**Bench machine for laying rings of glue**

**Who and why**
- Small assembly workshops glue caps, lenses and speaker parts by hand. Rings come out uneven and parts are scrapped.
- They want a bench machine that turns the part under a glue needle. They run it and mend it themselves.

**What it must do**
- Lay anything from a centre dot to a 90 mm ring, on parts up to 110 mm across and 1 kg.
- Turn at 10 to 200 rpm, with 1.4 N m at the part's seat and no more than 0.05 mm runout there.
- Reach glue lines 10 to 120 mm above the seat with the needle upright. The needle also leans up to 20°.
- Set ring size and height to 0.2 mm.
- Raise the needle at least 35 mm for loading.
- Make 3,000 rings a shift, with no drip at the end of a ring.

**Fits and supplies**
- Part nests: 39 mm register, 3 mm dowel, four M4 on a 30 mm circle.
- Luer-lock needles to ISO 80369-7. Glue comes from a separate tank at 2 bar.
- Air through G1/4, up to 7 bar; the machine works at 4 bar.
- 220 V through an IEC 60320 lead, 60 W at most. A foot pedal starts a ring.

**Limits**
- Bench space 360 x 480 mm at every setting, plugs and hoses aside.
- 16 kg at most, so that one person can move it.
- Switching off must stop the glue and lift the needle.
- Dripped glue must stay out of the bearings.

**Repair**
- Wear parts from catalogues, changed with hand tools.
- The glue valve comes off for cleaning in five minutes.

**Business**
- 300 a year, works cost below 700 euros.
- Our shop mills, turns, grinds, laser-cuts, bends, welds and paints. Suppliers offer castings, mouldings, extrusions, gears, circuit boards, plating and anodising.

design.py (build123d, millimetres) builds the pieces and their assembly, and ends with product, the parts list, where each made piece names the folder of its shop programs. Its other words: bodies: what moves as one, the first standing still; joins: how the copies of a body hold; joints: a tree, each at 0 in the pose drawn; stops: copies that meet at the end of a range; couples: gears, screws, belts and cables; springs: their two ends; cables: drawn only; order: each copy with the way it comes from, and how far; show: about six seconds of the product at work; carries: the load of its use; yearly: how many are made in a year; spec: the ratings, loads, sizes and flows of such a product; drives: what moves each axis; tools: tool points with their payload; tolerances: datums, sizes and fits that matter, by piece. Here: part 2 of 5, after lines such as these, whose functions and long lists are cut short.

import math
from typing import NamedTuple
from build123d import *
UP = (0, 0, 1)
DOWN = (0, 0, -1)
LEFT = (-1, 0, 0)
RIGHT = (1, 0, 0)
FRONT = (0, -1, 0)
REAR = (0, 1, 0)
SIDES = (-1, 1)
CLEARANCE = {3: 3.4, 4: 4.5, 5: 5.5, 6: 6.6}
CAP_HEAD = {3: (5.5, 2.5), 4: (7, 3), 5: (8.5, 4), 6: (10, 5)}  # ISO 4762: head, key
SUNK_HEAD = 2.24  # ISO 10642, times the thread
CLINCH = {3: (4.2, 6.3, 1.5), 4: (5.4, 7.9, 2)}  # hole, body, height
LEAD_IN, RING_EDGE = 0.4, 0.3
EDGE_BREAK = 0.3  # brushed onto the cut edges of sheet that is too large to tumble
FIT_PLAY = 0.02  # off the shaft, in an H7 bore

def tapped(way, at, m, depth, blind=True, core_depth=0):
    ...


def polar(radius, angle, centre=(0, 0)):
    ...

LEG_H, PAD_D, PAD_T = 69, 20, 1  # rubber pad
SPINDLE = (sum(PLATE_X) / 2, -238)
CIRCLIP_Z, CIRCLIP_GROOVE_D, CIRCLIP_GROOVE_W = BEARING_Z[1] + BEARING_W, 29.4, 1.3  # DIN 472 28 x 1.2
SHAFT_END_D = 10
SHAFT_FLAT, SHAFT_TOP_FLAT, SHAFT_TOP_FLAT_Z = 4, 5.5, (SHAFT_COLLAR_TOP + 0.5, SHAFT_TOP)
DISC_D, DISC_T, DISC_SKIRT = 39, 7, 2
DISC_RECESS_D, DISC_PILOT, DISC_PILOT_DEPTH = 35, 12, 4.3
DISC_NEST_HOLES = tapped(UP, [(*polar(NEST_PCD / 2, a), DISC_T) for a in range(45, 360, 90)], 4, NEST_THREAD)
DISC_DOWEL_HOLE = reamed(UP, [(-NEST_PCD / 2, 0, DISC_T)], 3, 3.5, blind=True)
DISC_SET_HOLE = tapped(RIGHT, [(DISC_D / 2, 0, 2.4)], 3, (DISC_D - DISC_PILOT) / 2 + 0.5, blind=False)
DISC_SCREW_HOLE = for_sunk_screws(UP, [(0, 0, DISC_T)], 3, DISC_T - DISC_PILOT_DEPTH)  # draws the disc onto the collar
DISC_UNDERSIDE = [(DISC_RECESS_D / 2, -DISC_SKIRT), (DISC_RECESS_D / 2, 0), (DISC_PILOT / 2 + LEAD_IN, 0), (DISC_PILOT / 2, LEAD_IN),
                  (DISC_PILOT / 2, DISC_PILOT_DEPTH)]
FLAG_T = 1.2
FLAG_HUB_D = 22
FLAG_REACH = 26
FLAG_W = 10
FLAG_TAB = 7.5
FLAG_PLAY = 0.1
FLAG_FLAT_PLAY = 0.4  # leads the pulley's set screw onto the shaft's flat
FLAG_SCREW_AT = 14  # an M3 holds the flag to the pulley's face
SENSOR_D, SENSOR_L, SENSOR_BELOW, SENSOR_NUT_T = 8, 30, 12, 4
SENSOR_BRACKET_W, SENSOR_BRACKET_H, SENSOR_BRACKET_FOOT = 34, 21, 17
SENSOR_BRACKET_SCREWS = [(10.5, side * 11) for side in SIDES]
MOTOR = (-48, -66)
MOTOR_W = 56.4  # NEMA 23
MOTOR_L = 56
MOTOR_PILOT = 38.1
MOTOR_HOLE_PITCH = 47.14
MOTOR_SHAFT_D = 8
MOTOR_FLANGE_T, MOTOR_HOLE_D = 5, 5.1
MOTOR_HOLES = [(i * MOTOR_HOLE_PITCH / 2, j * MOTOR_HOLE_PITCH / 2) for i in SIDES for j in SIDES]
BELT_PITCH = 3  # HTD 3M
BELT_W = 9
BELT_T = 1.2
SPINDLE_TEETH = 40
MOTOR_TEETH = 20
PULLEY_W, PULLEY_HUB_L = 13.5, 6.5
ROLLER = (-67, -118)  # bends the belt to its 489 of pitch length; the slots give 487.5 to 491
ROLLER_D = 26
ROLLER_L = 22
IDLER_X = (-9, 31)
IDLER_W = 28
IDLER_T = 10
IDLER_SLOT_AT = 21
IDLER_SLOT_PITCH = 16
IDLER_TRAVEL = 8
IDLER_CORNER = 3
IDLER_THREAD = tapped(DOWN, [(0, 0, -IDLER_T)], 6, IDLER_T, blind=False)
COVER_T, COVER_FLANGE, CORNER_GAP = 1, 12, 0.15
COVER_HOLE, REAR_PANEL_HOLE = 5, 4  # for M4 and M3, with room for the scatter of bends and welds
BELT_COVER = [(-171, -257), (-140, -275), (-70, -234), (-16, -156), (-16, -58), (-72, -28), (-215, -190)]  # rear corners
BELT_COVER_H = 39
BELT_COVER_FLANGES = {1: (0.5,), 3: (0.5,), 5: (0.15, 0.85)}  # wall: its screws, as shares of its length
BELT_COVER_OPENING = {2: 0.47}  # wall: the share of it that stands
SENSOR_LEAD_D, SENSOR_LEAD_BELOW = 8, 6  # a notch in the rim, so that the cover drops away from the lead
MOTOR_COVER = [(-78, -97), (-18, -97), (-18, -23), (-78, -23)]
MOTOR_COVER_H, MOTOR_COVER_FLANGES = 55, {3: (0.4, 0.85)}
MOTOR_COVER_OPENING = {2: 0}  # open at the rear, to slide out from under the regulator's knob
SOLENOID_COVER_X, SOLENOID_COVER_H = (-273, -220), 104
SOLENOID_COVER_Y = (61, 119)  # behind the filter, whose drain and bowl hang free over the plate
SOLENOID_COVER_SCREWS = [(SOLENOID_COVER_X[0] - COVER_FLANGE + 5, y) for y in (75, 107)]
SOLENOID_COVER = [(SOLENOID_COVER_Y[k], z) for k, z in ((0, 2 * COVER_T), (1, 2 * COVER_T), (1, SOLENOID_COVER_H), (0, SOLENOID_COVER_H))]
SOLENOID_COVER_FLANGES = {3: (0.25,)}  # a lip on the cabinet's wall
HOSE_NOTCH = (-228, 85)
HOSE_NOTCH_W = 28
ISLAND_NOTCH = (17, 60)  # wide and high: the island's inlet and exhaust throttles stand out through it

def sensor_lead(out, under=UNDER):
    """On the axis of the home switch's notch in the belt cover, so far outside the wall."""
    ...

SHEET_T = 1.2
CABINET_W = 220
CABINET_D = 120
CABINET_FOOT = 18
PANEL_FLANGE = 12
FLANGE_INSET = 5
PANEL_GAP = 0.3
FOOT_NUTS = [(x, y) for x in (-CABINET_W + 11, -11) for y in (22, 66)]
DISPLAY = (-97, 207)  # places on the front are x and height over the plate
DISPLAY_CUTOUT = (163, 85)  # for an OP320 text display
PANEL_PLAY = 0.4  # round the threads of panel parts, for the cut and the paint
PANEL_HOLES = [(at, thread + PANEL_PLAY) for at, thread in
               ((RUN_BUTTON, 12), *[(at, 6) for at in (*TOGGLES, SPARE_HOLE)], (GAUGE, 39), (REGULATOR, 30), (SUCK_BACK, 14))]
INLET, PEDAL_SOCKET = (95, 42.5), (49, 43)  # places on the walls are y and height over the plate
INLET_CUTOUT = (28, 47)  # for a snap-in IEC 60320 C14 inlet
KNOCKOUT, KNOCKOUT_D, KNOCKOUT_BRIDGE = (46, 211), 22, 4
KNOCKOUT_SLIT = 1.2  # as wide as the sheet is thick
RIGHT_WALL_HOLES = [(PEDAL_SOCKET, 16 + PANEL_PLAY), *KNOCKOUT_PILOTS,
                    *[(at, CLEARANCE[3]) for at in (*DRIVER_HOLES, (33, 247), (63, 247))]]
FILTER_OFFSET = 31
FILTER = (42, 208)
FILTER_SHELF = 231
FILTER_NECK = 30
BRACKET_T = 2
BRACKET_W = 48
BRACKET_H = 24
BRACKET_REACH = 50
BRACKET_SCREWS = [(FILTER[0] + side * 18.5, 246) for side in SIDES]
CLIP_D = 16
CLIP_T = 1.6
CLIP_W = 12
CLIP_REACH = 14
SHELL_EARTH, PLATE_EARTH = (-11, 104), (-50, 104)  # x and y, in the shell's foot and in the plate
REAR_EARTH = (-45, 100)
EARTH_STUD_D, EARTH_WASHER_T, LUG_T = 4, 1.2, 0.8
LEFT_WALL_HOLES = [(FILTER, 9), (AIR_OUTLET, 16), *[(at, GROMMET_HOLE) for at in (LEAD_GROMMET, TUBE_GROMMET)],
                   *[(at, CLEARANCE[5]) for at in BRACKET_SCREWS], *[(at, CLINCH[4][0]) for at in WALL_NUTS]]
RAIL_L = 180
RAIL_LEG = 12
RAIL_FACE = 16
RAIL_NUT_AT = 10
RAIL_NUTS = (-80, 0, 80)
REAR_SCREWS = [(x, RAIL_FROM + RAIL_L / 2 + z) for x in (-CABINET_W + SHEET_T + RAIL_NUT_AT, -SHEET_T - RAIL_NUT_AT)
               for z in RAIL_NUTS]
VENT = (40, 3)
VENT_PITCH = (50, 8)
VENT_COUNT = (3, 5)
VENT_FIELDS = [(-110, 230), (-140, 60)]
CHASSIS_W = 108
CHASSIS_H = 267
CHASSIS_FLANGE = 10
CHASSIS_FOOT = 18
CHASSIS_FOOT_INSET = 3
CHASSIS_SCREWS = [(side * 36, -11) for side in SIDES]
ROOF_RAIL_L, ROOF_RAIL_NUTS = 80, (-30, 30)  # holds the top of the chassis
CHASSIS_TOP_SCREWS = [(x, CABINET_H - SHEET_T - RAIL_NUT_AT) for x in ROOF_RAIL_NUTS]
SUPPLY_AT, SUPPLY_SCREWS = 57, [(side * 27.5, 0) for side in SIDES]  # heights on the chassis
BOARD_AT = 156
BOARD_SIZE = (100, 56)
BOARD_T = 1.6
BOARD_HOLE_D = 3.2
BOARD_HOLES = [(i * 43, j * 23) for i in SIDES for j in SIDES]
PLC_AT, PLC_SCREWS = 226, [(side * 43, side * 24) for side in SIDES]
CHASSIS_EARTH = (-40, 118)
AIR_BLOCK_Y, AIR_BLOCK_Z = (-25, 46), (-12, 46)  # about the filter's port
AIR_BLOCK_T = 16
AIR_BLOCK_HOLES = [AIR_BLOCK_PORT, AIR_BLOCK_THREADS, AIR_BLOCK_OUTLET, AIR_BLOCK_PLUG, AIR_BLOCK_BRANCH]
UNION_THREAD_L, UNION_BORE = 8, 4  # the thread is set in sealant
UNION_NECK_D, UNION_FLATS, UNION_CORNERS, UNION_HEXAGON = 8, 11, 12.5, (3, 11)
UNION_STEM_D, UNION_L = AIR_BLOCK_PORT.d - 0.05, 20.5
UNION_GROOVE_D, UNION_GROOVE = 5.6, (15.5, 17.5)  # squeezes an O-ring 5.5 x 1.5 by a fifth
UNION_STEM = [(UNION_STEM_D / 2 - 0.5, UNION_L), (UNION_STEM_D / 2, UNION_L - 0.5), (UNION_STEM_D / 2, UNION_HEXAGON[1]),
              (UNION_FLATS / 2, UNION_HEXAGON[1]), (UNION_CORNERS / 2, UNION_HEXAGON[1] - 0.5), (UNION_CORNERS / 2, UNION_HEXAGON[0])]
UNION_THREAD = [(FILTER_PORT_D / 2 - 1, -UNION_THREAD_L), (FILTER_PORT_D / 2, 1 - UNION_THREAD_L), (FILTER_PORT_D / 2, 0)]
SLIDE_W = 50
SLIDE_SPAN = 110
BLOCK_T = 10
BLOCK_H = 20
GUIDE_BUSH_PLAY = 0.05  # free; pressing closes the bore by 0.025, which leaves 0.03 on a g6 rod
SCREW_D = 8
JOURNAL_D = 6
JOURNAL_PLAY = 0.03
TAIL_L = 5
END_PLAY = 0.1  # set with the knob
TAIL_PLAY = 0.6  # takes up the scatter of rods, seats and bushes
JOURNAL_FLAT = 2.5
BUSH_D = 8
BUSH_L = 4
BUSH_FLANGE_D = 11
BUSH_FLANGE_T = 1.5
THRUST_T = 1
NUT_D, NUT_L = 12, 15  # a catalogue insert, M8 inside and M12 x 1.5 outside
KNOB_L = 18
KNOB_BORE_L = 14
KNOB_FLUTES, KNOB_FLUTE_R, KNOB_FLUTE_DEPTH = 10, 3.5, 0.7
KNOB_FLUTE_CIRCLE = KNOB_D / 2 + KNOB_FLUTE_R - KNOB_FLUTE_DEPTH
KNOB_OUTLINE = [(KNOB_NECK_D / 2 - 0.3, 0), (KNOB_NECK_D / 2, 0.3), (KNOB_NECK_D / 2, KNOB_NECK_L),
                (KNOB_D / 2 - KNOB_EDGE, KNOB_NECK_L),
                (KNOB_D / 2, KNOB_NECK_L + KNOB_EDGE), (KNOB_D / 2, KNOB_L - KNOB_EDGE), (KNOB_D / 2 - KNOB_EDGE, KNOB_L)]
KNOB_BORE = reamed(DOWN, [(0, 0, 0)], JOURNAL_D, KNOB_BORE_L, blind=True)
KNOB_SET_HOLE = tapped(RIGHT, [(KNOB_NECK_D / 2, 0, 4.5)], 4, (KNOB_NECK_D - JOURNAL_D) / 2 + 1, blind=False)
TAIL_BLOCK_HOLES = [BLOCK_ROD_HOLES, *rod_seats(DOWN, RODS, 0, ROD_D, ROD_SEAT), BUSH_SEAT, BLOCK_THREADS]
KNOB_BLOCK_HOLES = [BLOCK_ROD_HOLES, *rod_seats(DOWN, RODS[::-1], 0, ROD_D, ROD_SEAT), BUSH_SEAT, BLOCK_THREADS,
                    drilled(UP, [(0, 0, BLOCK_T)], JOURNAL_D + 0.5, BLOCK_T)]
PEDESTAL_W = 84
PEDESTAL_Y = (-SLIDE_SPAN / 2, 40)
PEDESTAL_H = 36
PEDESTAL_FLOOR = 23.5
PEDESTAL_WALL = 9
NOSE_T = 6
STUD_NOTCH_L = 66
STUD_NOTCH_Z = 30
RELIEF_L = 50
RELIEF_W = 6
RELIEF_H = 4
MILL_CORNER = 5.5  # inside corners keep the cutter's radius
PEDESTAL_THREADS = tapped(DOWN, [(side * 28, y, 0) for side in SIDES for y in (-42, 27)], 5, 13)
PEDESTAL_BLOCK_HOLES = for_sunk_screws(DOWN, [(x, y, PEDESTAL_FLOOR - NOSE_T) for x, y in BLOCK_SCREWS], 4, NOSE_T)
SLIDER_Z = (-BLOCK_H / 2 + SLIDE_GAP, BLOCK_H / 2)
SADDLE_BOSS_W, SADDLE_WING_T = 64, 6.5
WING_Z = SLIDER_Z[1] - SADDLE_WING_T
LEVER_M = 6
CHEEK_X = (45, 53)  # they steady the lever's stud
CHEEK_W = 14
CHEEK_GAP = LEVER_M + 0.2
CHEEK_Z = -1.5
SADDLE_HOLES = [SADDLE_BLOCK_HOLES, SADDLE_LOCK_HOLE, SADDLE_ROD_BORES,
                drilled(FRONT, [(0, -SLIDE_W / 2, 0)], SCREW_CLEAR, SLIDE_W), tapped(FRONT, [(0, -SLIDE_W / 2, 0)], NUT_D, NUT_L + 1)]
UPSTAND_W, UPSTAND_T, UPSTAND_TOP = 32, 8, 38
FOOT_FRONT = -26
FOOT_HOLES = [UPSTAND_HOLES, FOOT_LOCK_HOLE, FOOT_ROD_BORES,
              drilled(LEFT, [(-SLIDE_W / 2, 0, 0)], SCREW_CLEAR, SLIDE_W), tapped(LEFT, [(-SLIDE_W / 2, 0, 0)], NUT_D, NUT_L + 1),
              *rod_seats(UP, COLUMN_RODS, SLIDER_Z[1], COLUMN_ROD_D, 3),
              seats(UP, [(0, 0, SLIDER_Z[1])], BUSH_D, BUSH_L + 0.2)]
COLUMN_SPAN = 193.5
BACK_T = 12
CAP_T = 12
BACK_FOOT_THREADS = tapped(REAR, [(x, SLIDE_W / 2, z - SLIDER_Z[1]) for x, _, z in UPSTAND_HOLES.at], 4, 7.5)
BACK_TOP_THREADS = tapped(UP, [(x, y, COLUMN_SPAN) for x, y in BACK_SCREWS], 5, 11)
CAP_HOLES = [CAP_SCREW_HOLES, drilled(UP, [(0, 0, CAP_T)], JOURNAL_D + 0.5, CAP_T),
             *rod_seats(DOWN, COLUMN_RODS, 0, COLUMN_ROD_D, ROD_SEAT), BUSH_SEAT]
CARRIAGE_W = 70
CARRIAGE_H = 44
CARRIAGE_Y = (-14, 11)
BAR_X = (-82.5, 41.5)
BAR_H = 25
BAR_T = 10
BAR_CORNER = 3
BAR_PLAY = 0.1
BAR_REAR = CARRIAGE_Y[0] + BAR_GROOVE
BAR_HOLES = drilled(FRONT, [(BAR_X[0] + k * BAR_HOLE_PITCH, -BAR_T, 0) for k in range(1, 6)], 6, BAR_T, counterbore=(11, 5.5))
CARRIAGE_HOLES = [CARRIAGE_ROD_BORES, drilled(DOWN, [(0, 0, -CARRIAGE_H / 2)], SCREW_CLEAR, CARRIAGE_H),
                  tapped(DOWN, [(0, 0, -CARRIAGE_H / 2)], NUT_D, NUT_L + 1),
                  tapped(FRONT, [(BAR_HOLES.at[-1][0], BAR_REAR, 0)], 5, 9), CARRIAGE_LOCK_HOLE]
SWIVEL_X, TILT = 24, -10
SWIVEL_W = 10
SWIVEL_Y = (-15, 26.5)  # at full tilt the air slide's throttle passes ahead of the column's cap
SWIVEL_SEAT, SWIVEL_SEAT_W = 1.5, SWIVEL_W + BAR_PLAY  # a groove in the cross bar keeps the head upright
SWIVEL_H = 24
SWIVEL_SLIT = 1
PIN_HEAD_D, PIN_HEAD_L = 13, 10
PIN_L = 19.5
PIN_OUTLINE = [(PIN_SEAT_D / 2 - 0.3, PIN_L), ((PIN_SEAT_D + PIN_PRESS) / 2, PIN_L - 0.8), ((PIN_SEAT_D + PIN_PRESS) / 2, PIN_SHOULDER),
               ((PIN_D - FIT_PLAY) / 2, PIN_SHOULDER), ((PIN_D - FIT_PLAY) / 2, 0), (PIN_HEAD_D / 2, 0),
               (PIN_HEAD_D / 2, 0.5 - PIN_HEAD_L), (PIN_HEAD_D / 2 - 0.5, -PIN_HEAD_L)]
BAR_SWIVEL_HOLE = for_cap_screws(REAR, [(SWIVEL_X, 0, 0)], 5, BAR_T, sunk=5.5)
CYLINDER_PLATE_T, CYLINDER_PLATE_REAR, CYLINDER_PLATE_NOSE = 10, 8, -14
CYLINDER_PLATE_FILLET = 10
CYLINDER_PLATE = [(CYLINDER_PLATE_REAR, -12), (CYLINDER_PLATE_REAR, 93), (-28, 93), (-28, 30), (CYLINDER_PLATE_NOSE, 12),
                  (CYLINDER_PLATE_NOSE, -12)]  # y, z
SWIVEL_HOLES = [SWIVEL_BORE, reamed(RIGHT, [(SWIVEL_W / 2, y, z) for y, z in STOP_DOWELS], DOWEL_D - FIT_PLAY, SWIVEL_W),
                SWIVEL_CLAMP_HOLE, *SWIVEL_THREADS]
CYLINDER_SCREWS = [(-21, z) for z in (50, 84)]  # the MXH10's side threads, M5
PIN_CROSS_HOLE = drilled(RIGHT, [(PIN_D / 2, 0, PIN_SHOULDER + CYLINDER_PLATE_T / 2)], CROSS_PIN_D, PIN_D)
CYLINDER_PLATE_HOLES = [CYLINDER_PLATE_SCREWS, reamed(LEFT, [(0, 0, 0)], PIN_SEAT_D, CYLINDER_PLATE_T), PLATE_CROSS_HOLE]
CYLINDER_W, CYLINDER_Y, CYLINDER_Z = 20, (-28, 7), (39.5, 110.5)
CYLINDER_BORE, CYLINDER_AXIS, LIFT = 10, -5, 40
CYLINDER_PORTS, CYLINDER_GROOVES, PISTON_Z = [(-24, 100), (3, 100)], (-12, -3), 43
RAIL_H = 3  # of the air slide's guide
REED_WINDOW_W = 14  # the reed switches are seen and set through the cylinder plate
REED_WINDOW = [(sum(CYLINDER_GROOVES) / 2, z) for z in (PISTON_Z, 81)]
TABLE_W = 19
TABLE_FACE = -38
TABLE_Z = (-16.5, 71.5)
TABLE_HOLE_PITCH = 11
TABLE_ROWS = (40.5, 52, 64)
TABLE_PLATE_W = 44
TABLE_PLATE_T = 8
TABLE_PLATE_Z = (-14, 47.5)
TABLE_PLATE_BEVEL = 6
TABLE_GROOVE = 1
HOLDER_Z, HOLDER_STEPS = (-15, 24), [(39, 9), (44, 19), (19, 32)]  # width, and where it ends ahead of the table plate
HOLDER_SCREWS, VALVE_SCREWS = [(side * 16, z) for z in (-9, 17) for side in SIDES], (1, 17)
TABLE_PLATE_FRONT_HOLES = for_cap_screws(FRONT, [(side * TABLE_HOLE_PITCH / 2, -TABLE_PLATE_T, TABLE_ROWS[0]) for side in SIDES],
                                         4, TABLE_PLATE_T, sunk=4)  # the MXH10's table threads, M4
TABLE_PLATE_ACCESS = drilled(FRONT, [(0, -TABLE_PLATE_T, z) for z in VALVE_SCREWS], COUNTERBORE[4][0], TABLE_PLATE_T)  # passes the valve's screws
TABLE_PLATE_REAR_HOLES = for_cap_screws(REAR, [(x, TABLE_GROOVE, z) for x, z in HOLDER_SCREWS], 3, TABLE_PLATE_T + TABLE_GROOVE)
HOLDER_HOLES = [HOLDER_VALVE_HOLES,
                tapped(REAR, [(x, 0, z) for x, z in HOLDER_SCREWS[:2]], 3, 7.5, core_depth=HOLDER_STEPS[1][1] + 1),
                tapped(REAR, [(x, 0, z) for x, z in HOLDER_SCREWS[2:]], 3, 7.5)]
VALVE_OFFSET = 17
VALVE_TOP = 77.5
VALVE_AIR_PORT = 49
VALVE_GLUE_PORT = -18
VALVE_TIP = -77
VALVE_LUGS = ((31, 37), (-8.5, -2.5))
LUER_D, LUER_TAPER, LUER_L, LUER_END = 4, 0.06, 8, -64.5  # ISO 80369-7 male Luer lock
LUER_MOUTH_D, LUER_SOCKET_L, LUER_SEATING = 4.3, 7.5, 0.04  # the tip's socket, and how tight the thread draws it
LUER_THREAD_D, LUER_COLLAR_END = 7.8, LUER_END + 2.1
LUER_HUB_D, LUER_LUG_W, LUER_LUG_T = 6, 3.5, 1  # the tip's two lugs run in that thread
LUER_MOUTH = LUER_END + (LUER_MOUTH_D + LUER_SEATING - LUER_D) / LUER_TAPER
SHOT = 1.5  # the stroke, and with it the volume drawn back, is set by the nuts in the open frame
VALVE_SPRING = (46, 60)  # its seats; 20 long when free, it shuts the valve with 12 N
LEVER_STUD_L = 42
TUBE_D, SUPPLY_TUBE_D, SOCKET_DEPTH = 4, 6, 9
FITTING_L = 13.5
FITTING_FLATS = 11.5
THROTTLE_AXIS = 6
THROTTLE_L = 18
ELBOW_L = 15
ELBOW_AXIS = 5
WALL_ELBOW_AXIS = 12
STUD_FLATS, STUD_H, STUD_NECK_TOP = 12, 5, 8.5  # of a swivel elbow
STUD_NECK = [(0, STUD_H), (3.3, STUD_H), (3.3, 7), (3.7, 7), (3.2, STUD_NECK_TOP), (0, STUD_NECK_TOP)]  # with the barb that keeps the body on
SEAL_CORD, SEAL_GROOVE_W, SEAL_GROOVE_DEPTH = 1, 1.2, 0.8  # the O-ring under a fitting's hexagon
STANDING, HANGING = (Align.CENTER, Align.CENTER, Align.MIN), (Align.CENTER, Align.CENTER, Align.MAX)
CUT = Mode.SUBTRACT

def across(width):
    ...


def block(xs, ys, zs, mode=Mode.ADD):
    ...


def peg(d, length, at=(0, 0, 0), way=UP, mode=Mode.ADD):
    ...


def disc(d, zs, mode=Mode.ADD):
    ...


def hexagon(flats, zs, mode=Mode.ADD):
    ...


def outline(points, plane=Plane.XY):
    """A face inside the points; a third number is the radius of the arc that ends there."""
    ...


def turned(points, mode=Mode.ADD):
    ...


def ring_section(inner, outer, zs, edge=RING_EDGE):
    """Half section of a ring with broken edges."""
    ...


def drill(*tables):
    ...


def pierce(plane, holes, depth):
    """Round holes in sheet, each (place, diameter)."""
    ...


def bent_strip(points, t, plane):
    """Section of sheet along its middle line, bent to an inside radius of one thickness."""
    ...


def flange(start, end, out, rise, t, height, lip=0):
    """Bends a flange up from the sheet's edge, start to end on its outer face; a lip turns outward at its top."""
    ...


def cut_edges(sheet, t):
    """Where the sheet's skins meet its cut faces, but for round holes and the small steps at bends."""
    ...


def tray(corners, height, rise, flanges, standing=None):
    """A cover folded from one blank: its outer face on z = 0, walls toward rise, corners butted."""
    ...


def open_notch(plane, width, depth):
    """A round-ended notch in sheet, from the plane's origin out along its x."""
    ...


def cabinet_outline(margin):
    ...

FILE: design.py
def make_spindle_disc():
    with BuildPart() as table:
        disc(DISC_D, (-DISC_SKIRT, DISC_T))
        chamfer(table.edges().filter_by(GeomType.CIRCLE), LEAD_IN)
        turned([(0, -DISC_SKIRT), *DISC_UNDERSIDE, (0, DISC_PILOT_DEPTH)], CUT)
        drill(DISC_SCREW_HOLE, DISC_NEST_HOLES, DISC_DOWEL_HOLE, DISC_SET_HOLE)
    return table.part


def make_home_flag():
    bend = FLAG_REACH - 2 * FLAG_T
    with BuildPart() as flag:
        with BuildSketch():
            Rectangle(bend, FLAG_W, align=(Align.MIN, Align.CENTER))
            Circle(FLAG_HUB_D / 2)
        extrude(amount=FLAG_T)
        flange((bend, -FLAG_W / 2, 0), (bend, FLAG_W / 2, 0), RIGHT, UP, FLAG_T, FLAG_TAB)
        with BuildSketch():
            Circle(SHAFT_END_D / 2 + FLAG_PLAY)
            split(bisect_by=Plane.YZ.offset(SHAFT_FLAT + FLAG_FLAT_PLAY), keep=Keep.BOTTOM)
        extrude(amount=FLAG_T, mode=CUT)
        pierce(Plane.XY, [((FLAG_SCREW_AT, 0), CLEARANCE[3])], FLAG_T)
    return flag.part


def make_sensor_bracket():
    t = FLAG_T
    with BuildPart() as bracket:
        extrude(bent_strip([(t / 2, -SENSOR_BRACKET_H), (t / 2, -t / 2), (SENSOR_BRACKET_FOOT, -t / 2)], t, Plane.XZ),
                SENSOR_BRACKET_W / 2, both=True)
        pierce(Plane.XY, [(at, CLEARANCE[4]) for at in SENSOR_BRACKET_SCREWS], t)
        pierce(Plane.YZ, [((0, -SENSOR_BELOW), SENSOR_D + PANEL_PLAY)], t)
    return bracket.part


def make_idler_block():
    with BuildPart() as idler:
        block(IDLER_X, across(IDLER_W), (-IDLER_T, 0))
        fillet(idler.edges().filter_by(Axis.Z), IDLER_CORNER)
        with BuildSketch(), Locations(*[(IDLER_SLOT_AT, side * IDLER_SLOT_PITCH / 2) for side in SIDES]):
            SlotCenterToCenter(IDLER_TRAVEL, CLEARANCE[4])
        extrude(amount=-IDLER_T, mode=CUT)
        drill(IDLER_THREAD)
    return idler.part


def make_belt_cover(brushed=True):
    with BuildPart() as cover:
        tray(BELT_COVER, BELT_COVER_H, UP, BELT_COVER_FLANGES, BELT_COVER_OPENING)
        open_notch(Plane(sensor_lead(0, BELT_COVER_H), UP, sensor_lead(1) - sensor_lead(0)), SENSOR_LEAD_D, 2 * COVER_T)
        if brushed:
            chamfer(cut_edges(cover, COVER_T), EDGE_BREAK)
    return cover.part


def make_motor_cover():
    with BuildPart() as cover:
        tray(MOTOR_COVER, MOTOR_COVER_H, DOWN, MOTOR_COVER_FLANGES, MOTOR_COVER_OPENING)
    return cover.part


def make_solenoid_cover():
    """It lies on its outer wall: x runs to the rear, y up from the plate, z toward the cabinet."""
    t, (front, rear), (left, right) = COVER_T, SOLENOID_COVER_Y, SOLENOID_COVER_X
    with BuildPart() as cover:
        tray(SOLENOID_COVER, right - left, UP, SOLENOID_COVER_FLANGES, {0: 0})
        flange((front + FLANGE_INSET, 2 * t, t), (rear - FLANGE_INSET, 2 * t, t), FRONT, DOWN, t, COVER_FLANGE + t)
        pierce(Plane.XZ, [((y, x - left), COVER_HOLE) for x, y in SOLENOID_COVER_SCREWS], t)
        open_notch(Plane((HOSE_NOTCH[1], SOLENOID_COVER_H, HOSE_NOTCH[0] - left), UP, REAR), HOSE_NOTCH_W, t)
        block((front - COVER_FLANGE, front + t), (0, ISLAND_NOTCH[1]), (right - left - ISLAND_NOTCH[0], right - left), CUT)
    return cover.part


# ================================================================ Made pieces: cabinet
def make_cabinet_shell(brushed=True):
    with BuildPart() as shell:
        left, right, *roof = cabinet_outline(SHEET_T / 2)
        path = [(-CABINET_FOOT, right[1]), right, *roof, left, (CABINET_FOOT - CABINET_W, left[1])]
        extrude(bent_strip(path, SHEET_T, Plane.XZ), CABINET_D, dir=REAR)
        pierce(Plane.XY, [(SHELL_EARTH, EARTH_STUD_D), *[(at, CLINCH[4][0]) for at in FOOT_NUTS]], SHEET_T)
        pierce(Plane.YZ, RIGHT_WALL_HOLES, SHEET_T)
        pierce(Plane.YZ.offset(-CABINET_W), LEFT_WALL_HOLES, SHEET_T)
        with BuildSketch(Plane.YZ):
            with Locations(KNOCKOUT):
                Circle(KNOCKOUT_D / 2)
                Circle(KNOCKOUT_D / 2 - KNOCKOUT_SLIT, mode=CUT)
                Rectangle(2 * KNOCKOUT_D, KNOCKOUT_BRIDGE, mode=CUT)
        extrude(amount=-SHEET_T, mode=CUT)
        if brushed:
            chamfer(cut_edges(shell, SHEET_T), EDGE_BREAK)
        with BuildSketch(Plane.YZ), Locations(INLET):  # its edges stay square, for the inlet's barbs
            Rectangle(*INLET_CUTOUT)
        extrude(amount=-SHEET_T, mode=CUT)
    return shell.part


def make_front_panel():
    t = SHEET_T
    with BuildPart() as panel:
        corners = cabinet_outline([t + PANEL_GAP, 3 * t, t + PANEL_GAP, 3 * t, t + PANEL_GAP, 3 * t])
        extrude(outline(corners, Plane.XZ), t, dir=REAR)
        for side, out in ((1, RIGHT), (3, UP), (5, LEFT)):
            a, b = (Vector(x, 0, z) for x, z in (corners[side], corners[(side + 1) % len(corners)]))
            margin = (b - a).normalized() * FLANGE_INSET
            flange(a + margin, b - margin, out, REAR, t, PANEL_FLANGE)
        pierce(Plane.XZ, PANEL_HOLES, t)
        with BuildSketch(Plane.XZ), Locations(DISPLAY):
            Rectangle(*DISPLAY_CUTOUT)
        extrude(amount=-t, mode=CUT)
    return panel.part


def nut_rail(length, nuts):
    t = SHEET_T
    with BuildPart() as rail:
        extrude(bent_strip([(t / 2, -RAIL_LEG), (t / 2, -t / 2), (RAIL_FACE, -t / 2)], t, Plane.XY), length / 2, both=True)
        pierce(Plane.XZ, [((RAIL_NUT_AT, z), CLINCH[3][0]) for z in nuts], t)
    return rail.part


def make_rear_rail():
    return nut_rail(RAIL_L, RAIL_NUTS)


def make_roof_rail():
    return nut_rail(ROOF_RAIL_L, ROOF_RAIL_NUTS)


def make_rear_panel(brushed=True):
    t = SHEET_T
    with BuildPart() as panel:
        extrude(outline(cabinet_outline([2 * t] + [t + 2 * PANEL_GAP] * 5), Plane.XZ), t, dir=FRONT)
        margin = CABINET_FOOT + FLANGE_INSET
        flange((margin - CABINET_W, 0, 2 * t), (-margin, 0, 2 * t), DOWN, FRONT, t, PANEL_FLANGE)
        pierce(Plane.XZ, [(REAR_EARTH, EARTH_STUD_D), *[(at, REAR_PANEL_HOLE) for at in REAR_SCREWS]], t)
        with BuildSketch(Plane.XZ), Locations(*VENT_FIELDS), GridLocations(*VENT_PITCH, *VENT_COUNT):
            SlotOverall(*VENT)
        extrude(amount=t, mode=CUT)
        if brushed:
            chamfer(cut_edges(panel, t).filter_by(Axis.Y, reverse=True), EDGE_BREAK)
    return panel.part


def make_chassis():
    t, (left, right) = SHEET_T, across(CHASSIS_W - 4 * SHEET_T)
    with BuildPart() as chassis:
        block((left, right), (-t, 0), (2 * t, CHASSIS_H))
        flange((left + CHASSIS_FOOT_INSET, 0, 2 * t), (right - CHASSIS_FOOT_INSET, 0, 2 * t), DOWN, FRONT, t, CHASSIS_FOOT)
        for x, out in ((left, LEFT), (right, RIGHT)):
            flange((x, 0, FLANGE_INSET + t), (x, 0, CHASSIS_H), out, FRONT, t, CHASSIS_FLANGE)
        pierce(Plane.XY, [(at, CLINCH[4][0]) for at in CHASSIS_SCREWS], t)
        pierce(Plane.XZ, [(CHASSIS_EARTH, EARTH_STUD_D), *[((-x, SUPPLY_AT + z), CLEARANCE[3]) for x, z in SUPPLY_SCREWS],
                          *[(at, REAR_PANEL_HOLE) for at in CHASSIS_TOP_SCREWS],
                          *[((-x, at + z), CLINCH[3][0]) for at, holes in ((BOARD_AT, BOARD_HOLES), (PLC_AT, PLC_SCREWS))
                            for x, z in holes]], t)
    return chassis.part


def make_filter_bracket():
    t = BRACKET_T
    with BuildPart() as bracket:
        extrude(bent_strip([(-t / 2, BRACKET_H), (-t / 2, t / 2), (-BRACKET_REACH, t / 2)], t, Plane.XZ), BRACKET_W / 2,
                both=True)
        with BuildSketch(), Locations((-FILTER_OFFSET, 0)):
            Circle((FILTER_NECK + PANEL_PLAY) / 2)
        extrude(amount=t, mode=CUT)
        pierce(Plane.YZ, [((y - FILTER[0], z - FILTER_SHELF), CLEARANCE[5]) for y, z in BRACKET_SCREWS], t)
    return bracket.part


def make_air_block():
    with BuildPart() as air_block:
        block((0, AIR_BLOCK_T), AIR_BLOCK_Y, AIR_BLOCK_Z)
        drill(*AIR_BLOCK_HOLES)
    return air_block.part


def make_filter_union():
    with BuildPart() as union:
        turned([(UNION_BORE / 2, UNION_L), *UNION_STEM, (UNION_NECK_D / 2, UNION_HEXAGON[0]), (UNION_NECK_D / 2, 0),
                *reversed(UNION_THREAD), (UNION_BORE / 2, -UNION_THREAD_L)])
        turned([(d / 2, z) for d, z in zip((UNION_GROOVE_D, UNION_FLATS, UNION_FLATS, UNION_GROOVE_D), sorted(UNION_GROOVE * 2))], CUT)
        with Locations((0, 0, UNION_HEXAGON[0])), PolarLocations(UNION_FLATS, 6, start_angle=30):
            Box(UNION_FLATS, UNION_FLATS, UNION_L, align=STANDING, mode=CUT)
    return union.part


def make_junction_board():
    with BuildPart() as board:
        with BuildSketch():
            Rectangle(*BOARD_SIZE)
            with Locations(*BOARD_HOLES):
                Circle(BOARD_HOLE_D / 2, mode=CUT)
        extrude(amount=BOARD_T)
    return board.part


# ================================================================ Made pieces: hand slides
def make_pedestal():
    with BuildPart() as pedestal:
        block(across(PEDESTAL_W), PEDESTAL_Y, (0, PEDESTAL_H))
        block(across(SLIDE_W), across(SLIDE_SPAN + 2 * BLOCK_T), (PEDESTAL_FLOOR - NOSE_T, PEDESTAL_FLOOR))
        fillet([e for e in pedestal.edges().filter_by(Axis.Z) if abs(e.center().X) < PEDESTAL_W / 2
                and abs(e.center().Y) <= SLIDE_SPAN / 2], MILL_CORNER)
        block(across(PEDESTAL_W - 2 * PEDESTAL_WALL), PEDESTAL_Y, (PEDESTAL_FLOOR, PEDESTAL_H), CUT)
        block((0, PEDESTAL_W), across(STUD_NOTCH_L), (STUD_NOTCH_Z, PEDESTAL_H), CUT)
        with BuildSketch(), Locations((PEDESTAL_W / 2, PEDESTAL_Y[0])):
            RectangleRounded(2 * RELIEF_W, 2 * RELIEF_L, MILL_CORNER)
        extrude(amount=RELIEF_H, mode=CUT)
        drill(PEDESTAL_THREADS, PEDESTAL_BLOCK_HOLES)
    return pedestal.part


def end_block(holes):
    with BuildPart() as end:
        Box(SLIDE_W, BLOCK_H, BLOCK_T, align=STANDING)
        drill(*holes)
    return end.part


def make_knob_block():
    return end_block(KNOB_BLOCK_HOLES)


def make_tail_block():
    return end_block(TAIL_BLOCK_HOLES)


def make_saddle():
    with BuildPart() as saddle:
        block(across(SLIDE_SPAN + 2 * BLOCK_T), across(SLIDE_W), (WING_Z, SLIDER_Z[1]))
        for side in SIDES:
            block(CHEEK_X, (side * CHEEK_GAP / 2, side * CHEEK_W / 2), (CHEEK_Z, WING_Z))
        block(across(SADDLE_BOSS_W), across(SLIDE_W), SLIDER_Z)
        drill(*SADDLE_HOLES)
    return saddle.part


def make_column_foot():
    with BuildPart() as foot:
        block(across(SLIDE_W), (FOOT_FRONT, SLIDE_W / 2 + UPSTAND_T), SLIDER_Z)
        block(across(UPSTAND_W), (SLIDE_W / 2, SLIDE_W / 2 + UPSTAND_T), (SLIDER_Z[1], UPSTAND_TOP))
        drill(*FOOT_HOLES)
    return foot.part


def make_column_back():
    with BuildPart() as back:
        block(across(SLIDE_W), (SLIDE_W / 2 - BACK_T, SLIDE_W / 2), (0, COLUMN_SPAN))
        drill(BACK_FOOT_THREADS, BACK_TOP_THREADS)
    return back.part


def make_column_cap():
    with BuildPart() as cap:
        Box(SLIDE_W, SLIDE_W, CAP_T, align=STANDING)
        drill(*CAP_HOLES)
    return cap.part


def make_carriage():
    with BuildPart() as carriage:
        block(across(CARRIAGE_W), CARRIAGE_Y, across(CARRIAGE_H))
        block(across(CARRIAGE_W), (CARRIAGE_Y[0], BAR_REAR), across(BAR_H + BAR_PLAY), CUT)
        drill(*CARRIAGE_HOLES)
    return carriage.part


def screw_sizes(span, wall):
    """Thread length, journal length, and where the knob's flat begins."""
    to_knob = END_PLAY + BUSH_FLANGE_T + wall + THRUST_T
    return span - 2 * BUSH_FLANGE_T - END_PLAY - TAIL_PLAY, to_knob + KNOB_BORE_L - 1, to_knob + 1


def screw_end(length):
    """Half section of a journal, from its tip back to the thread."""
    r = (JOURNAL_D - JOURNAL_PLAY) / 2
    return [(r - 0.5, length), (r, length - 0.5), (r, 0), (SCREW_D / 2 - 0.3, 0), (SCREW_D / 2, -0.3)]


def lead_screw(span, wall):
    thread, journal, flat = screw_sizes(span, wall)
    with BuildPart() as screw:
        turned([(0, journal), *screw_end(journal), *[(r, -thread - z) for r, z in reversed(screw_end(TAIL_L))],
                (0, -thread - TAIL_L)])
        block((JOURNAL_FLAT, JOURNAL_D), across(JOURNAL_D), (flat, journal), CUT)
    return screw.part


def make_slide_screw():
    return lead_screw(SLIDE_SPAN, BLOCK_T)


def make_height_screw():
    return lead_screw(COLUMN_SPAN, CAP_T)


def make_knob():
    with BuildPart() as knob:
        turned([(0, 0), *KNOB_OUTLINE, (0, KNOB_L)])
        with PolarLocations(KNOB_FLUTE_CIRCLE, KNOB_FLUTES):
            Cylinder(KNOB_FLUTE_R, KNOB_L, align=STANDING, mode=CUT)
        drill(KNOB_BORE, KNOB_SET_HOLE)
    return knob.part


# ================================================================ Made pieces: head
def make_cross_bar():
    with BuildPart() as bar:
        block(BAR_X, (-BAR_T, 0), across(BAR_H))
        chamfer(bar.edges().filter_by(Axis.Y), BAR_CORNER)
        block([SWIVEL_X + x for x in across(SWIVEL_SEAT_W)], (-BAR_T, SWIVEL_SEAT - BAR_T), across(BAR_H), CUT)
        drill(BAR_HOLES, BAR_SWIVEL_HOLE)
    return bar.part


def make_swivel_block():
    with BuildPart() as swivel:
        block(across(SWIVEL_W), SWIVEL_Y, across(SWIVEL_H))
        drill(*SWIVEL_HOLES)
        block(across(SWIVEL_W), (SWIVEL_Y[0], 0), across(SWIVEL_SLIT), CUT)
    return swivel.part


def make_swivel_pin():
    with BuildPart() as pin:
        turned([(0, PIN_L), *PIN_OUTLINE, (0, -PIN_HEAD_L)])
        drill(PIN_CROSS_HOLE)
    return pin.part


def make_cylinder_plate():
    with BuildPart() as plate:
        extrude(outline(CYLINDER_PLATE, Plane.YZ), CYLINDER_PLATE_T, dir=RIGHT)
        fillet(plate.edges().filter_by(Axis.X).sort_by_distance((0, *CYLINDER_PLATE[4]))[0], CYLINDER_PLATE_FILLET)
        with BuildSketch(Plane.YZ):
            SlotArc(Edge.make_line(*REED_WINDOW), REED_WINDOW_W)
        extrude(amount=CYLINDER_PLATE_T, mode=CUT)
        drill(*CYLINDER_PLATE_HOLES)
    return plate.part


def make_table_plate():
    with BuildPart() as plate:
        block(across(TABLE_PLATE_W), (-TABLE_PLATE_T, TABLE_GROOVE), TABLE_PLATE_Z)
        chamfer(plate.edges().filter_by(Axis.Y).group_by(Axis.Z)[-1], TABLE_PLATE_BEVEL)
        block(across(TABLE_W + BAR_PLAY), (0, TABLE_GROOVE), TABLE_PLATE_Z, CUT)
        drill(TABLE_PLATE_FRONT_HOLES, TABLE_PLATE_ACCESS, TABLE_PLATE_REAR_HOLES)
    return plate.part


def make_valve_holder():
    with BuildPart() as holder:
        for (width, end), (_, start) in zip(HOLDER_STEPS, [(0, 0), *HOLDER_STEPS]):
            block(across(width), (-end, -start), HOLDER_Z)
        drill(*HOLDER_HOLES)
    return holder.part


# ================================================================ Standard parts
def shank(m, start, length):
    tip = 0.12 * m
    return [(m / 2, start), (m / 2, tip - length), (m / 2 - tip, -length), (0, -length)]


def make_cap_screw(m, length):
    head, key = CAP_HEAD[m]
    with BuildPart() as screw:
        turned([(0, m), (0.45 * head, m), (head / 2, 0.9 * m), (head / 2, 0), *shank(m, 0, length)])
        hexagon(key, (0.45 * m, m), CUT)
    return screw.part


def make_button_screw(m, length):
    with BuildPart() as screw:
        turned([(0, 0.55 * m), (0.39 * m, 0.55 * m), (0.95 * m, 0.083 * m, 1.1 * m), (0.95 * m, 0), *shank(m, 0, length)])
        hexagon({3: 2, 4: 2.5}[m], (0.22 * m, m), CUT)
    return screw.part


def make_sunk_screw(m, length):
    with BuildPart() as screw:
        turned([(0, 0), (SUNK_HEAD * m / 2, 0), *shank(m, (1 - SUNK_HEAD) * m / 2, length)])
        hexagon({3: 2, 4: 2.5, 6: 4}[m], (-0.44 * m, 0), CUT)
    return screw.part


def make_set_screw(m, length):
    with BuildPart() as screw:
        turned([(0, 0), *shank(m, 0, length)])
        hexagon(m / 2, (-0.39 * length, 0), CUT)
    return screw.part


def make_nut(m, flats, height):
    corner = flats / math.sqrt(3)
    with BuildPart() as nut:
        hexagon(flats, (0, height))
        edge = (corner - flats / 2) * 0.8
        turned([(m / 2, 0), (flats / 2, 0), (corner + 0.01, edge), (corner + 0.01, height - edge), (flats / 2, height),
                (m / 2, height)], Mode.INTERSECT)
    return nut.part


def make_ring(inner, outer, height):
    with BuildPart() as ring:
        disc(outer, (0, height))
        disc(inner, (0, height), CUT)
    return ring.part


def make_ring_nut(m, outer, height):
    with BuildPart() as nut:
        turned(ring_section(m, outer, (0, height), height / 10))
        with PolarLocations(outer / 2 + outer / 40, 12):
            Cylinder(outer / 20, height, align=STANDING, mode=CUT)
    return nut.part


def make_clinch_nut(m):
    hole, body, height = CLINCH[m]
    with BuildPart() as nut:
        disc(hole, (-0.9, 0))
        disc(body, (0, height))
        disc(m, (-0.9, height), CUT)
    return nut.part


def make_pin(d, length):
    with BuildPart() as pin:
        turned([(0, 0), (0.4 * d, 0), (d / 2, d / 10), (d / 2, length - d / 10), (0.4 * d, length), (0, length)])
    return pin.part


def make_spring_pin(d, length):
    with BuildPart() as pin:
        turned(ring_section(0.6 * d, d + 2 * FIT_PLAY, (-length, 0), 0.2))
    return pin.part


def make_stud(m, length):
    with BuildPart() as stud:
        turned([(0, 0), (m / 2, 0), (m / 2, length - 0.12 * m), (0.38 * m, length), (0, length)])
    return stud.part


def make_pad():
    with BuildPart() as pad:
        turned([(0, 0), (PAD_D / 2, 0), (PAD_D / 2 - 0.8, -PAD_T), (0, -PAD_T)])
    return pad.part


def make_o_ring(bore, cord):
    with BuildPart() as ring:
        Torus((bore + cord) / 2, cord / 2)
    return ring.part


def make_circlip():
    with BuildPart() as clip:
        disc(CIRCLIP_GROOVE_D, (0, 1.2))
        peg(24.4, 1.2, (0.6, 0, 0), mode=CUT)
        block((0, CIRCLIP_GROOVE_D), across(6), (0, 1.2), CUT)
    return clip.part


def make_grommet(hole, wall):
    with BuildPart() as grommet:
        r = hole / 2
        turned([(r - 2, 1.5), (r + 1, 1.5), (r + 1.5, 0), (r, 0), (r, -wall), (r + 1, -wall), (r + 0.2, -wall - 1.5),
                (r - 2, -wall - 1.5)])
    return grommet.part


def make_earth_lug():
    with BuildPart() as lug:
        disc(8, (0, LUG_T))
        block(across(3.5), (-14, 0), (0, LUG_T))
        block(across(3.5), (-14, -7), (0, 3.5))
        disc(4.3, (0, LUG_T), CUT)
    return lug.part


def make_hose_clip():
    with BuildPart() as clip:
        peg(CLIP_D, CLIP_W, (0, -CLIP_W / 2, CLIP_D / 2), REAR)
        block((-CLIP_REACH - 6, 0), across(CLIP_W), (0, CLIP_T))
        peg(CLIP_D - 4, CLIP_W, (0, -CLIP_W / 2, CLIP_D / 2), REAR, CUT)
        peg(CLEARANCE[4], CLIP_T, (-CLIP_REACH, 0, 0), mode=CUT)
    return clip.part


def make_guide_rod(d, length, threads):
    with BuildPart() as rod:
        turned([(0, 0), (d / 2 - 0.5, 0), ((d - FIT_PLAY) / 2, -0.5), ((d - FIT_PLAY) / 2, 0.5 - length), (d / 2 - 0.5, -length),
                (0, -length)])
        drill(*[tapped(way, [(0, 0, z)], 5, 14) for way, z in ((UP, 0), (DOWN, -length))[:threads]])
    return rod.part


def make_guide_bush(bore, length):
    with BuildPart() as bush:
        turned(ring_section(bore + GUIDE_BUSH_PLAY, bore + 2 + 2 * FIT_PLAY, (-length, 0)))
    return bush.part


def make_flanged_bush():
    with BuildPart() as bush:
        disc(BUSH_FLANGE_D, (-BUSH_FLANGE_T, 0))
        disc(BUSH_D + 1.5 * FIT_PLAY, (0, BUSH_L))
        chamfer(bush.edges().sort_by(Axis.Z)[-1], 0.3)
        disc(JOURNAL_D + FIT_PLAY, (-BUSH_FLANGE_T, BUSH_L), CUT)
    return bush.part


def make_screw_nut():
    with BuildPart() as nut:
        turned(ring_section(SCREW_D, NUT_D, (-NUT_L, 0), LEAD_IN))
    return nut.part


def make_lever_stud():
    with BuildPart() as stud:
        r, top = LEVER_M / 2, LEVER_STUD_L + 26
        turned([(0, 0), (r - 0.6, 0), (r, 0.6), (r, top), (3.8, top), (3.8, top + 2), (2.5, top + 3.5), (0, top + 3.5)])
    return stud.part


def make_lever_handle():
    with BuildPart() as handle:
        turned([(0, 2.5), (4.5, 2.5), (4.5, 10), (5.5, 11), (5.5, 24), (4.5, 26), (0, 26)])
        for reach, z, wide, thick in ((2, 18, 7, 11), (40, 25, 6, 6.5)):
            with BuildSketch(Plane((0, reach, z), RIGHT, REAR)):
                RectangleRounded(wide, thick, 2)
        loft()
        with Locations(Plane((0, 38, 24.7), RIGHT, (0, 1, 0.18))):
            Cylinder(4.3, 10, align=STANDING)
        fillet(handle.edges().filter_by(GeomType.CIRCLE).sort_by(Axis.Y)[-1], 3)
        disc(LEVER_M, (0, 26), CUT)
    return handle.part


# ================================================================ Bought units: drive
def tip_diameter(teeth):
    return teeth * BELT_PITCH / math.pi - 0.76


def make_pulley(teeth, bore, *face_holes):
    d = tip_diameter(teeth)
    with BuildPart() as pulley:
        with BuildSketch():
            Circle(d / 2)
            with PolarLocations(d / 2 - 0.3, teeth):
                Circle(0.95, mode=CUT)
        extrude(amount=PULLEY_W)
        for z in (0, PULLEY_W - 1.5):
            disc(d + 5, (z, z + 1.5))
        disc(bore + 12, (PULLEY_W, PULLEY_W + PULLEY_HUB_L))
        disc(bore, (0, PULLEY_W + PULLEY_HUB_L), CUT)
        peg(4, bore + 6, (0, 0, PULLEY_W + PULLEY_HUB_L / 2), RIGHT, CUT)
        drill(*face_holes)
    return pulley.part


def belt_loop(wheels):
    """The outline round wheels, each (centre, radius), anticlockwise; a negative radius presses from outside."""
    runs = []
    for (a, r), (b, s) in zip(wheels, [*wheels[1:], wheels[0]]):
        normal = math.degrees(math.atan2(b[1] - a[1], b[0] - a[0]) - math.acos((r - s) / math.dist(a, b)))
        runs.append((polar(r, normal, a), polar(s, normal, b)))
    with BuildSketch() as face:
        with BuildLine():
            for (start, end), (onward, _) in zip(runs, [*runs[1:], runs[0]]):
                Line(start, end)
                TangentArc(end, onward, tangent=Vector(end) - Vector(start))
        make_face()
    return face.sketch


def make_belt():
    with BuildPart() as belt:
        for grown, mode in ((BELT_T, Mode.ADD), (0, CUT)):
            wheels = [(SPINDLE, tip_diameter(SPINDLE_TEETH) / 2 + grown), (ROLLER, grown - ROLLER_D / 2 - BELT_T),
                      (MOTOR, tip_diameter(MOTOR_TEETH) / 2 + grown)]
            extrude(belt_loop(wheels), BELT_W / 2, both=True, mode=mode)
    return belt.part


def make_motor_stator():
    with BuildPart() as stator:
        with BuildSketch() as section:
            Rectangle(MOTOR_W, MOTOR_W)
            chamfer(section.vertices(), 4)
            with Locations(*MOTOR_HOLES):
                Circle(MOTOR_HOLE_D / 2, mode=CUT)
        extrude(amount=MOTOR_L)
        with BuildSketch(Plane.XY.offset(MOTOR_FLANGE_T)), GridLocations(MOTOR_HOLE_PITCH + 11, MOTOR_HOLE_PITCH + 11, 2, 2):
            RectangleRounded(20, 20, 4.5)
        extrude(amount=MOTOR_L, mode=CUT)
        disc(MOTOR_PILOT - 0.04, (-1.6, 0))
        block(across(14), (MOTOR_W / 2, MOTOR_W / 2 + 10), (MOTOR_L - 11, MOTOR_L - 3))
        disc(36, (11, MOTOR_L - 13), CUT)
        disc(MOTOR_SHAFT_D + 0.05, (-1.6, MOTOR_L - 3), CUT)
    return stator.part


def make_motor_rotor():
    with BuildPart() as rotor:
        disc(35.6, (11.1, MOTOR_L - 13.1))
        disc(MOTOR_SHAFT_D - 0.01, (-32, MOTOR_L - 4))
        block((MOTOR_SHAFT_D / 2 - 0.5, MOTOR_SHAFT_D), across(MOTOR_SHAFT_D), (-32, -8), CUT)
    return rotor.part


def make_roller_stud():
    with BuildPart() as stud:
        disc(6, (0, 9))
        hexagon(12, (-2.9, 0))
        disc(8, (-ROLLER_L - 1, -2.9))
        disc(13, (-ROLLER_L - 3, -ROLLER_L - 0.1))
        hexagon(4, (-ROLLER_L - 3, -ROLLER_L + 1), CUT)
    return stud.part


def make_roller():
    with BuildPart() as roller:
        turned(ring_section(8.05, ROLLER_D, (-ROLLER_L - 3, -3), 0.5))
        disc(14, (-ROLLER_L - 3, -ROLLER_L), CUT)
    return roller.part


def make_home_switch():
    with BuildPart() as switch:
        disc(SENSOR_D, (0, SENSOR_L))
        chamfer(switch.edges().filter_by(GeomType.CIRCLE), 0.5)
    return switch.part


# ================================================================ Bought units: air slide and valve
def make_air_slide_body():
    with BuildPart() as body:
        block(across(CYLINDER_W), CYLINDER_Y, CYLINDER_Z)
        extrude(outline([(-3.5, CYLINDER_Y[0]), (3.5, CYLINDER_Y[0]), (4.5, CYLINDER_Y[0] - RAIL_H), (-4.5, CYLINDER_Y[0] - RAIL_H)],
                        Plane.XY.offset(CYLINDER_Z[0])), CYLINDER_Z[1] - CYLINDER_Z[0], dir=UP)
        for z in (77, 92, 107):
            peg(3.5, 2, (0, CYLINDER_Y[0] - RAIL_H, z), REAR, CUT)
        for side in SIDES:
            for y in CYLINDER_GROOVES:
                block((side * CYLINDER_W / 2, side * (CYLINDER_W / 2 - 3.5)), (y - 1.75, y + 1.75), CYLINDER_Z, CUT)
        peg(CYLINDER_BORE, LIFT + 12, (0, CYLINDER_AXIS, PISTON_Z), mode=CUT)
        peg(4.05, 5, (0, CYLINDER_AXIS, CYLINDER_Z[0]), mode=CUT)
        for y, z in CYLINDER_SCREWS:
            peg(5, 8, (-CYLINDER_W / 2, y, z), RIGHT, CUT)
            peg(4.2, 6, (CYLINDER_W / 2, y, z), LEFT, CUT)
        for (y, z), end in zip(CYLINDER_PORTS, (PISTON_Z + 0.8, PISTON_Z + LIFT + 10)):
            peg(5, 5, (-CYLINDER_W / 2, y, z), RIGHT, CUT)
            peg(5, 1, (CYLINDER_W / 2, y, z), LEFT, CUT)
            block((-5, 1), (y - 0.8, y + 0.8), (z - 0.8, z + 0.8), CUT)
            block(across(2), (y - 0.8, y + 0.8), (end - 0.8, z), CUT)
            block(across(2), (y, CYLINDER_AXIS), (end - 0.8, end + 0.8), CUT)
    return body.part


def make_air_slide_table():
    with BuildPart() as table:
        block(across(TABLE_W), (TABLE_FACE, CYLINDER_Y[0] - 0.5), TABLE_Z)
        extrude(outline([(-3.55, CYLINDER_Y[0]), (3.55, CYLINDER_Y[0]), (4.57, CYLINDER_Y[0] - RAIL_H - 0.05),
                         (-4.57, CYLINDER_Y[0] - RAIL_H - 0.05)], Plane.XY.offset(TABLE_Z[0] + 8)), 100, dir=UP, mode=CUT)
        block(across(TABLE_W), (TABLE_FACE, CYLINDER_Y[1] - 3), (TABLE_Z[0], TABLE_Z[0] + 8))
        peg(9, CYLINDER_Z[0] - LIFT - TABLE_Z[0], (0, CYLINDER_AXIS, TABLE_Z[0]))
        peg(4, PISTON_Z + 2 - TABLE_Z[0], (0, CYLINDER_AXIS, TABLE_Z[0]))
        peg(6, 2, (0, CYLINDER_AXIS, PISTON_Z))
        peg(CYLINDER_BORE - 0.04, 6, (0, CYLINDER_AXIS, PISTON_Z + 2))
        for z in TABLE_ROWS:
            for side in SIDES:
                peg(4, 6.5, (side * TABLE_HOLE_PITCH / 2, TABLE_FACE, z), REAR, CUT)
    return table.part


def make_reed_switch():
    with BuildPart() as switch:
        Box(3.4, 3.5, 20, align=STANDING)
    return switch.part


def make_valve_cylinder():
    with BuildPart() as cylinder:
        turned([(4, VALVE_TOP), (9.5, VALVE_TOP), (10, VALVE_TOP - 0.5), (10, 72), (12.5, 70), (12.5, 42), (10, 40),
                (10, VALVE_LUGS[0][1]), (6, VALVE_LUGS[0][1]),
                (6, 26), (2.52, 26), (2.52, VALVE_SPRING[0]), (8, VALVE_SPRING[0]), (8, 69), (4, 69)])
        peg(10, 3, (0, -12.5, VALVE_AIR_PORT), REAR)
        peg(5, 6, (0, -12.5, VALVE_AIR_PORT), REAR, CUT)
    return cylinder.part


def make_valve_frame():
    with BuildPart() as frame:
        block(across(TABLE_W), (-10.5, VALVE_OFFSET), (VALVE_LUGS[1][0], VALVE_LUGS[0][1]))
        chamfer(frame.edges().filter_by(Axis.X).group_by(Axis.Y)[-1].sort_by(Axis.Z)[-1], 4)
        block(across(TABLE_W), (-10.5, 9.5), (VALVE_LUGS[1][1], VALVE_LUGS[0][0]), CUT)
        disc(12.1, (VALVE_LUGS[1][0], VALVE_LUGS[0][1]), CUT)
        for z in VALVE_SCREWS:
            peg(4, 7.5, (0, VALVE_OFFSET, z), FRONT, CUT)
    return frame.part


def make_valve_chamber():
    with BuildPart() as chamber:
        turned([(0, 3.5), (6, 3.5), (6, VALVE_LUGS[1][0]), (10, VALVE_LUGS[1][0]), (10, -40), (0, -40)])
        hexagon(10, (3.5, 7))
        block(across(20), (-10, -8.5), (-19, VALVE_LUGS[1][0]), CUT)
        turned([(0, 7), (1.55, 7), (1.55, -5), (3.5, -5), (3.5, -10), (1.55, -10), (1.55, -12), (4.5, -12), (4.5, -29),
                (2.3, -31), (2.3, -33), (5, -33), (5, -40), (0, -40)], CUT)
        peg(8, 7, (10, 0, VALVE_GLUE_PORT), LEFT, CUT)
    return chamber.part


def make_valve_outlet():
    with BuildPart() as outlet:
        turned([(5, -40), (9, -40), (9.5, -40.5), (9.5, -46), (9, -46.5), (7, -46.5), (4.7, LUER_COLLAR_END),
                (LUER_THREAD_D / 2, LUER_COLLAR_END), (LUER_THREAD_D / 2, LUER_END + LUER_L),
                ((LUER_D + LUER_TAPER * LUER_L) / 2, LUER_END + LUER_L), (LUER_D / 2, LUER_END), (1, LUER_END), (1, -46), (5, -42)])
    return outlet.part


def make_tip():
    with BuildPart() as tip:
        with BuildSketch(Plane.XY.offset(LUER_MOUTH)):
            Circle(LUER_THREAD_D / 2 - FIT_PLAY)
            Rectangle(LUER_THREAD_D, LUER_LUG_W, mode=Mode.INTERSECT)
            Circle(LUER_HUB_D / 2 - 0.5, mode=CUT)
        extrude(amount=-LUER_LUG_T)
        turned([(LUER_MOUTH_D / 2, LUER_MOUTH), (LUER_HUB_D / 2, LUER_MOUTH), (2.6, -70), (1.6, VALVE_TIP + 1.5), (0.7, VALVE_TIP),
                (0.42, VALVE_TIP), (1, -70), ((LUER_MOUTH_D - LUER_TAPER * LUER_SOCKET_L) / 2, LUER_MOUTH - LUER_SOCKET_L)])
    return tip.part


def make_valve_stem():
    with BuildPart() as stem:
        piston = VALVE_SPRING[1]
        turned([(0, piston + 7), (7.95, piston + 7), (7.95, piston + 4.5), (6.7, piston + 4.5), (6.7, piston + 2.5),
                (7.95, piston + 2.5), (7.95, piston), (2.5, piston),
                (2.5, 7 + SHOT), (1.5, 7 + SHOT), (1.5, -32.2), (3.3, -34), (3.3, -36), (0, -36)])
        disc(7, (16, 21.5))
        for z in (12.5, 21.5):
            hexagon(10, (z, z + 3.5))
    return stem.part


def make_glue_elbow():
    with BuildPart() as elbow:
        block((3, 15.5), across(13), (-7, 9))
        chamfer(elbow.edges(), 2)
        peg(8, 9, (-5, 0, 0), RIGHT)
        peg(11.5, 4, (0, 0, 0), RIGHT)
        for d, z, length in ((11, 8, 7), (6, 15, 7.5), (7.2, 18.5, 2.5)):
            peg(d, length, (8.5, 0, z))
        peg(4, 15.5, (-5, 0, 0), RIGHT, CUT)
        peg(4, 23, (8.5, 0, 0), mode=CUT)
    return elbow.part


# ================================================================ Bought units: air fittings, each standing on its port
def collet_sleeve(tube):
    return [(tube / 2 + 0.6, 0), (tube / 2 + 0.6, -2.5), (tube / 2 + 1, -2.5), (tube / 2 + 0.5, -4), (tube / 2, -4)]


def tube_socket(tube, mouth, way):
    """The bore of a push-in fitting, with the groove that its collet snaps into."""
    section = outline([(0, 0), *collet_sleeve(tube), (tube / 2, -SOCKET_DEPTH), (0, -SOCKET_DEPTH)], Plane.XZ)
    with Locations(Plane(mouth, z_dir=way)):
        add(Solid.revolve(section.face(), 360, Axis.Z), mode=CUT)


def sealed_thread(m):
    """The thread under a fitting's hexagon, and the groove of its O-ring."""
    disc(m + 2 * SEAL_GROOVE_W, (0, SEAL_GROOVE_DEPTH), CUT)
    disc(m, (-4.5, SEAL_GROOVE_DEPTH))


def make_straight_fitting(m, tube):
    with BuildPart() as fitting:
        r = FITTING_FLATS / 2
        hexagon(FITTING_FLATS, (0, FITTING_L))
        turned([(0, 0), (r + 0.25, 0), (r + 1.25, 1), (r + 1.25, FITTING_L - 1.5), (r - 0.25, FITTING_L), (0, FITTING_L)],
               Mode.INTERSECT)
        sealed_thread(m)
        disc(tube / 2, (-4.5, FITTING_L), CUT)
        tube_socket(tube, (0, 0, FITTING_L), UP)
    return fitting.part


def elbow_body(tube, foot, axis):
    disc(tube + 4, (foot, axis + tube / 2 + 2))
    peg(tube + 3.8, ELBOW_L, (0, 0, axis), REAR)
    disc(tube / 2, (-4.5, axis + 1), CUT)
    peg(tube / 2 - 0.1, ELBOW_L, (0, 0, axis), REAR, CUT)
    tube_socket(tube, (0, ELBOW_L, axis), REAR)


def make_cylinder_elbow():
    with BuildPart() as elbow:
        disc(5, (-4.5, 0))
        elbow_body(TUBE_D, 0, ELBOW_AXIS)
    return elbow.part


def make_swivel_elbow():
    with BuildPart() as elbow:
        elbow_body(SUPPLY_TUBE_D, STUD_H, WALL_ELBOW_AXIS)
        turned(STUD_NECK, CUT)
    return elbow.part


def make_elbow_stud():
    with BuildPart() as stud:
        hexagon(STUD_FLATS, (0, STUD_H))
        turned(STUD_NECK)
        sealed_thread(8)
        disc(4, (-4.5, STUD_NECK_TOP), CUT)
    return stud.part


def make_throttle_body():
    with BuildPart() as body:
        disc(10, (0.5, 11.5))
        peg(8, 8, (0, 0, THROTTLE_AXIS), REAR)
        peg(11.5, THROTTLE_L - 7, (0, 7, THROTTLE_AXIS), REAR)
        disc(6, (0.5, 11.5), CUT)
        peg(2.5, THROTTLE_L, (0, 0, THROTTLE_AXIS), REAR, CUT)
        tube_socket(TUBE_D, (0, THROTTLE_L, THROTTLE_AXIS), REAR)
    return body.part
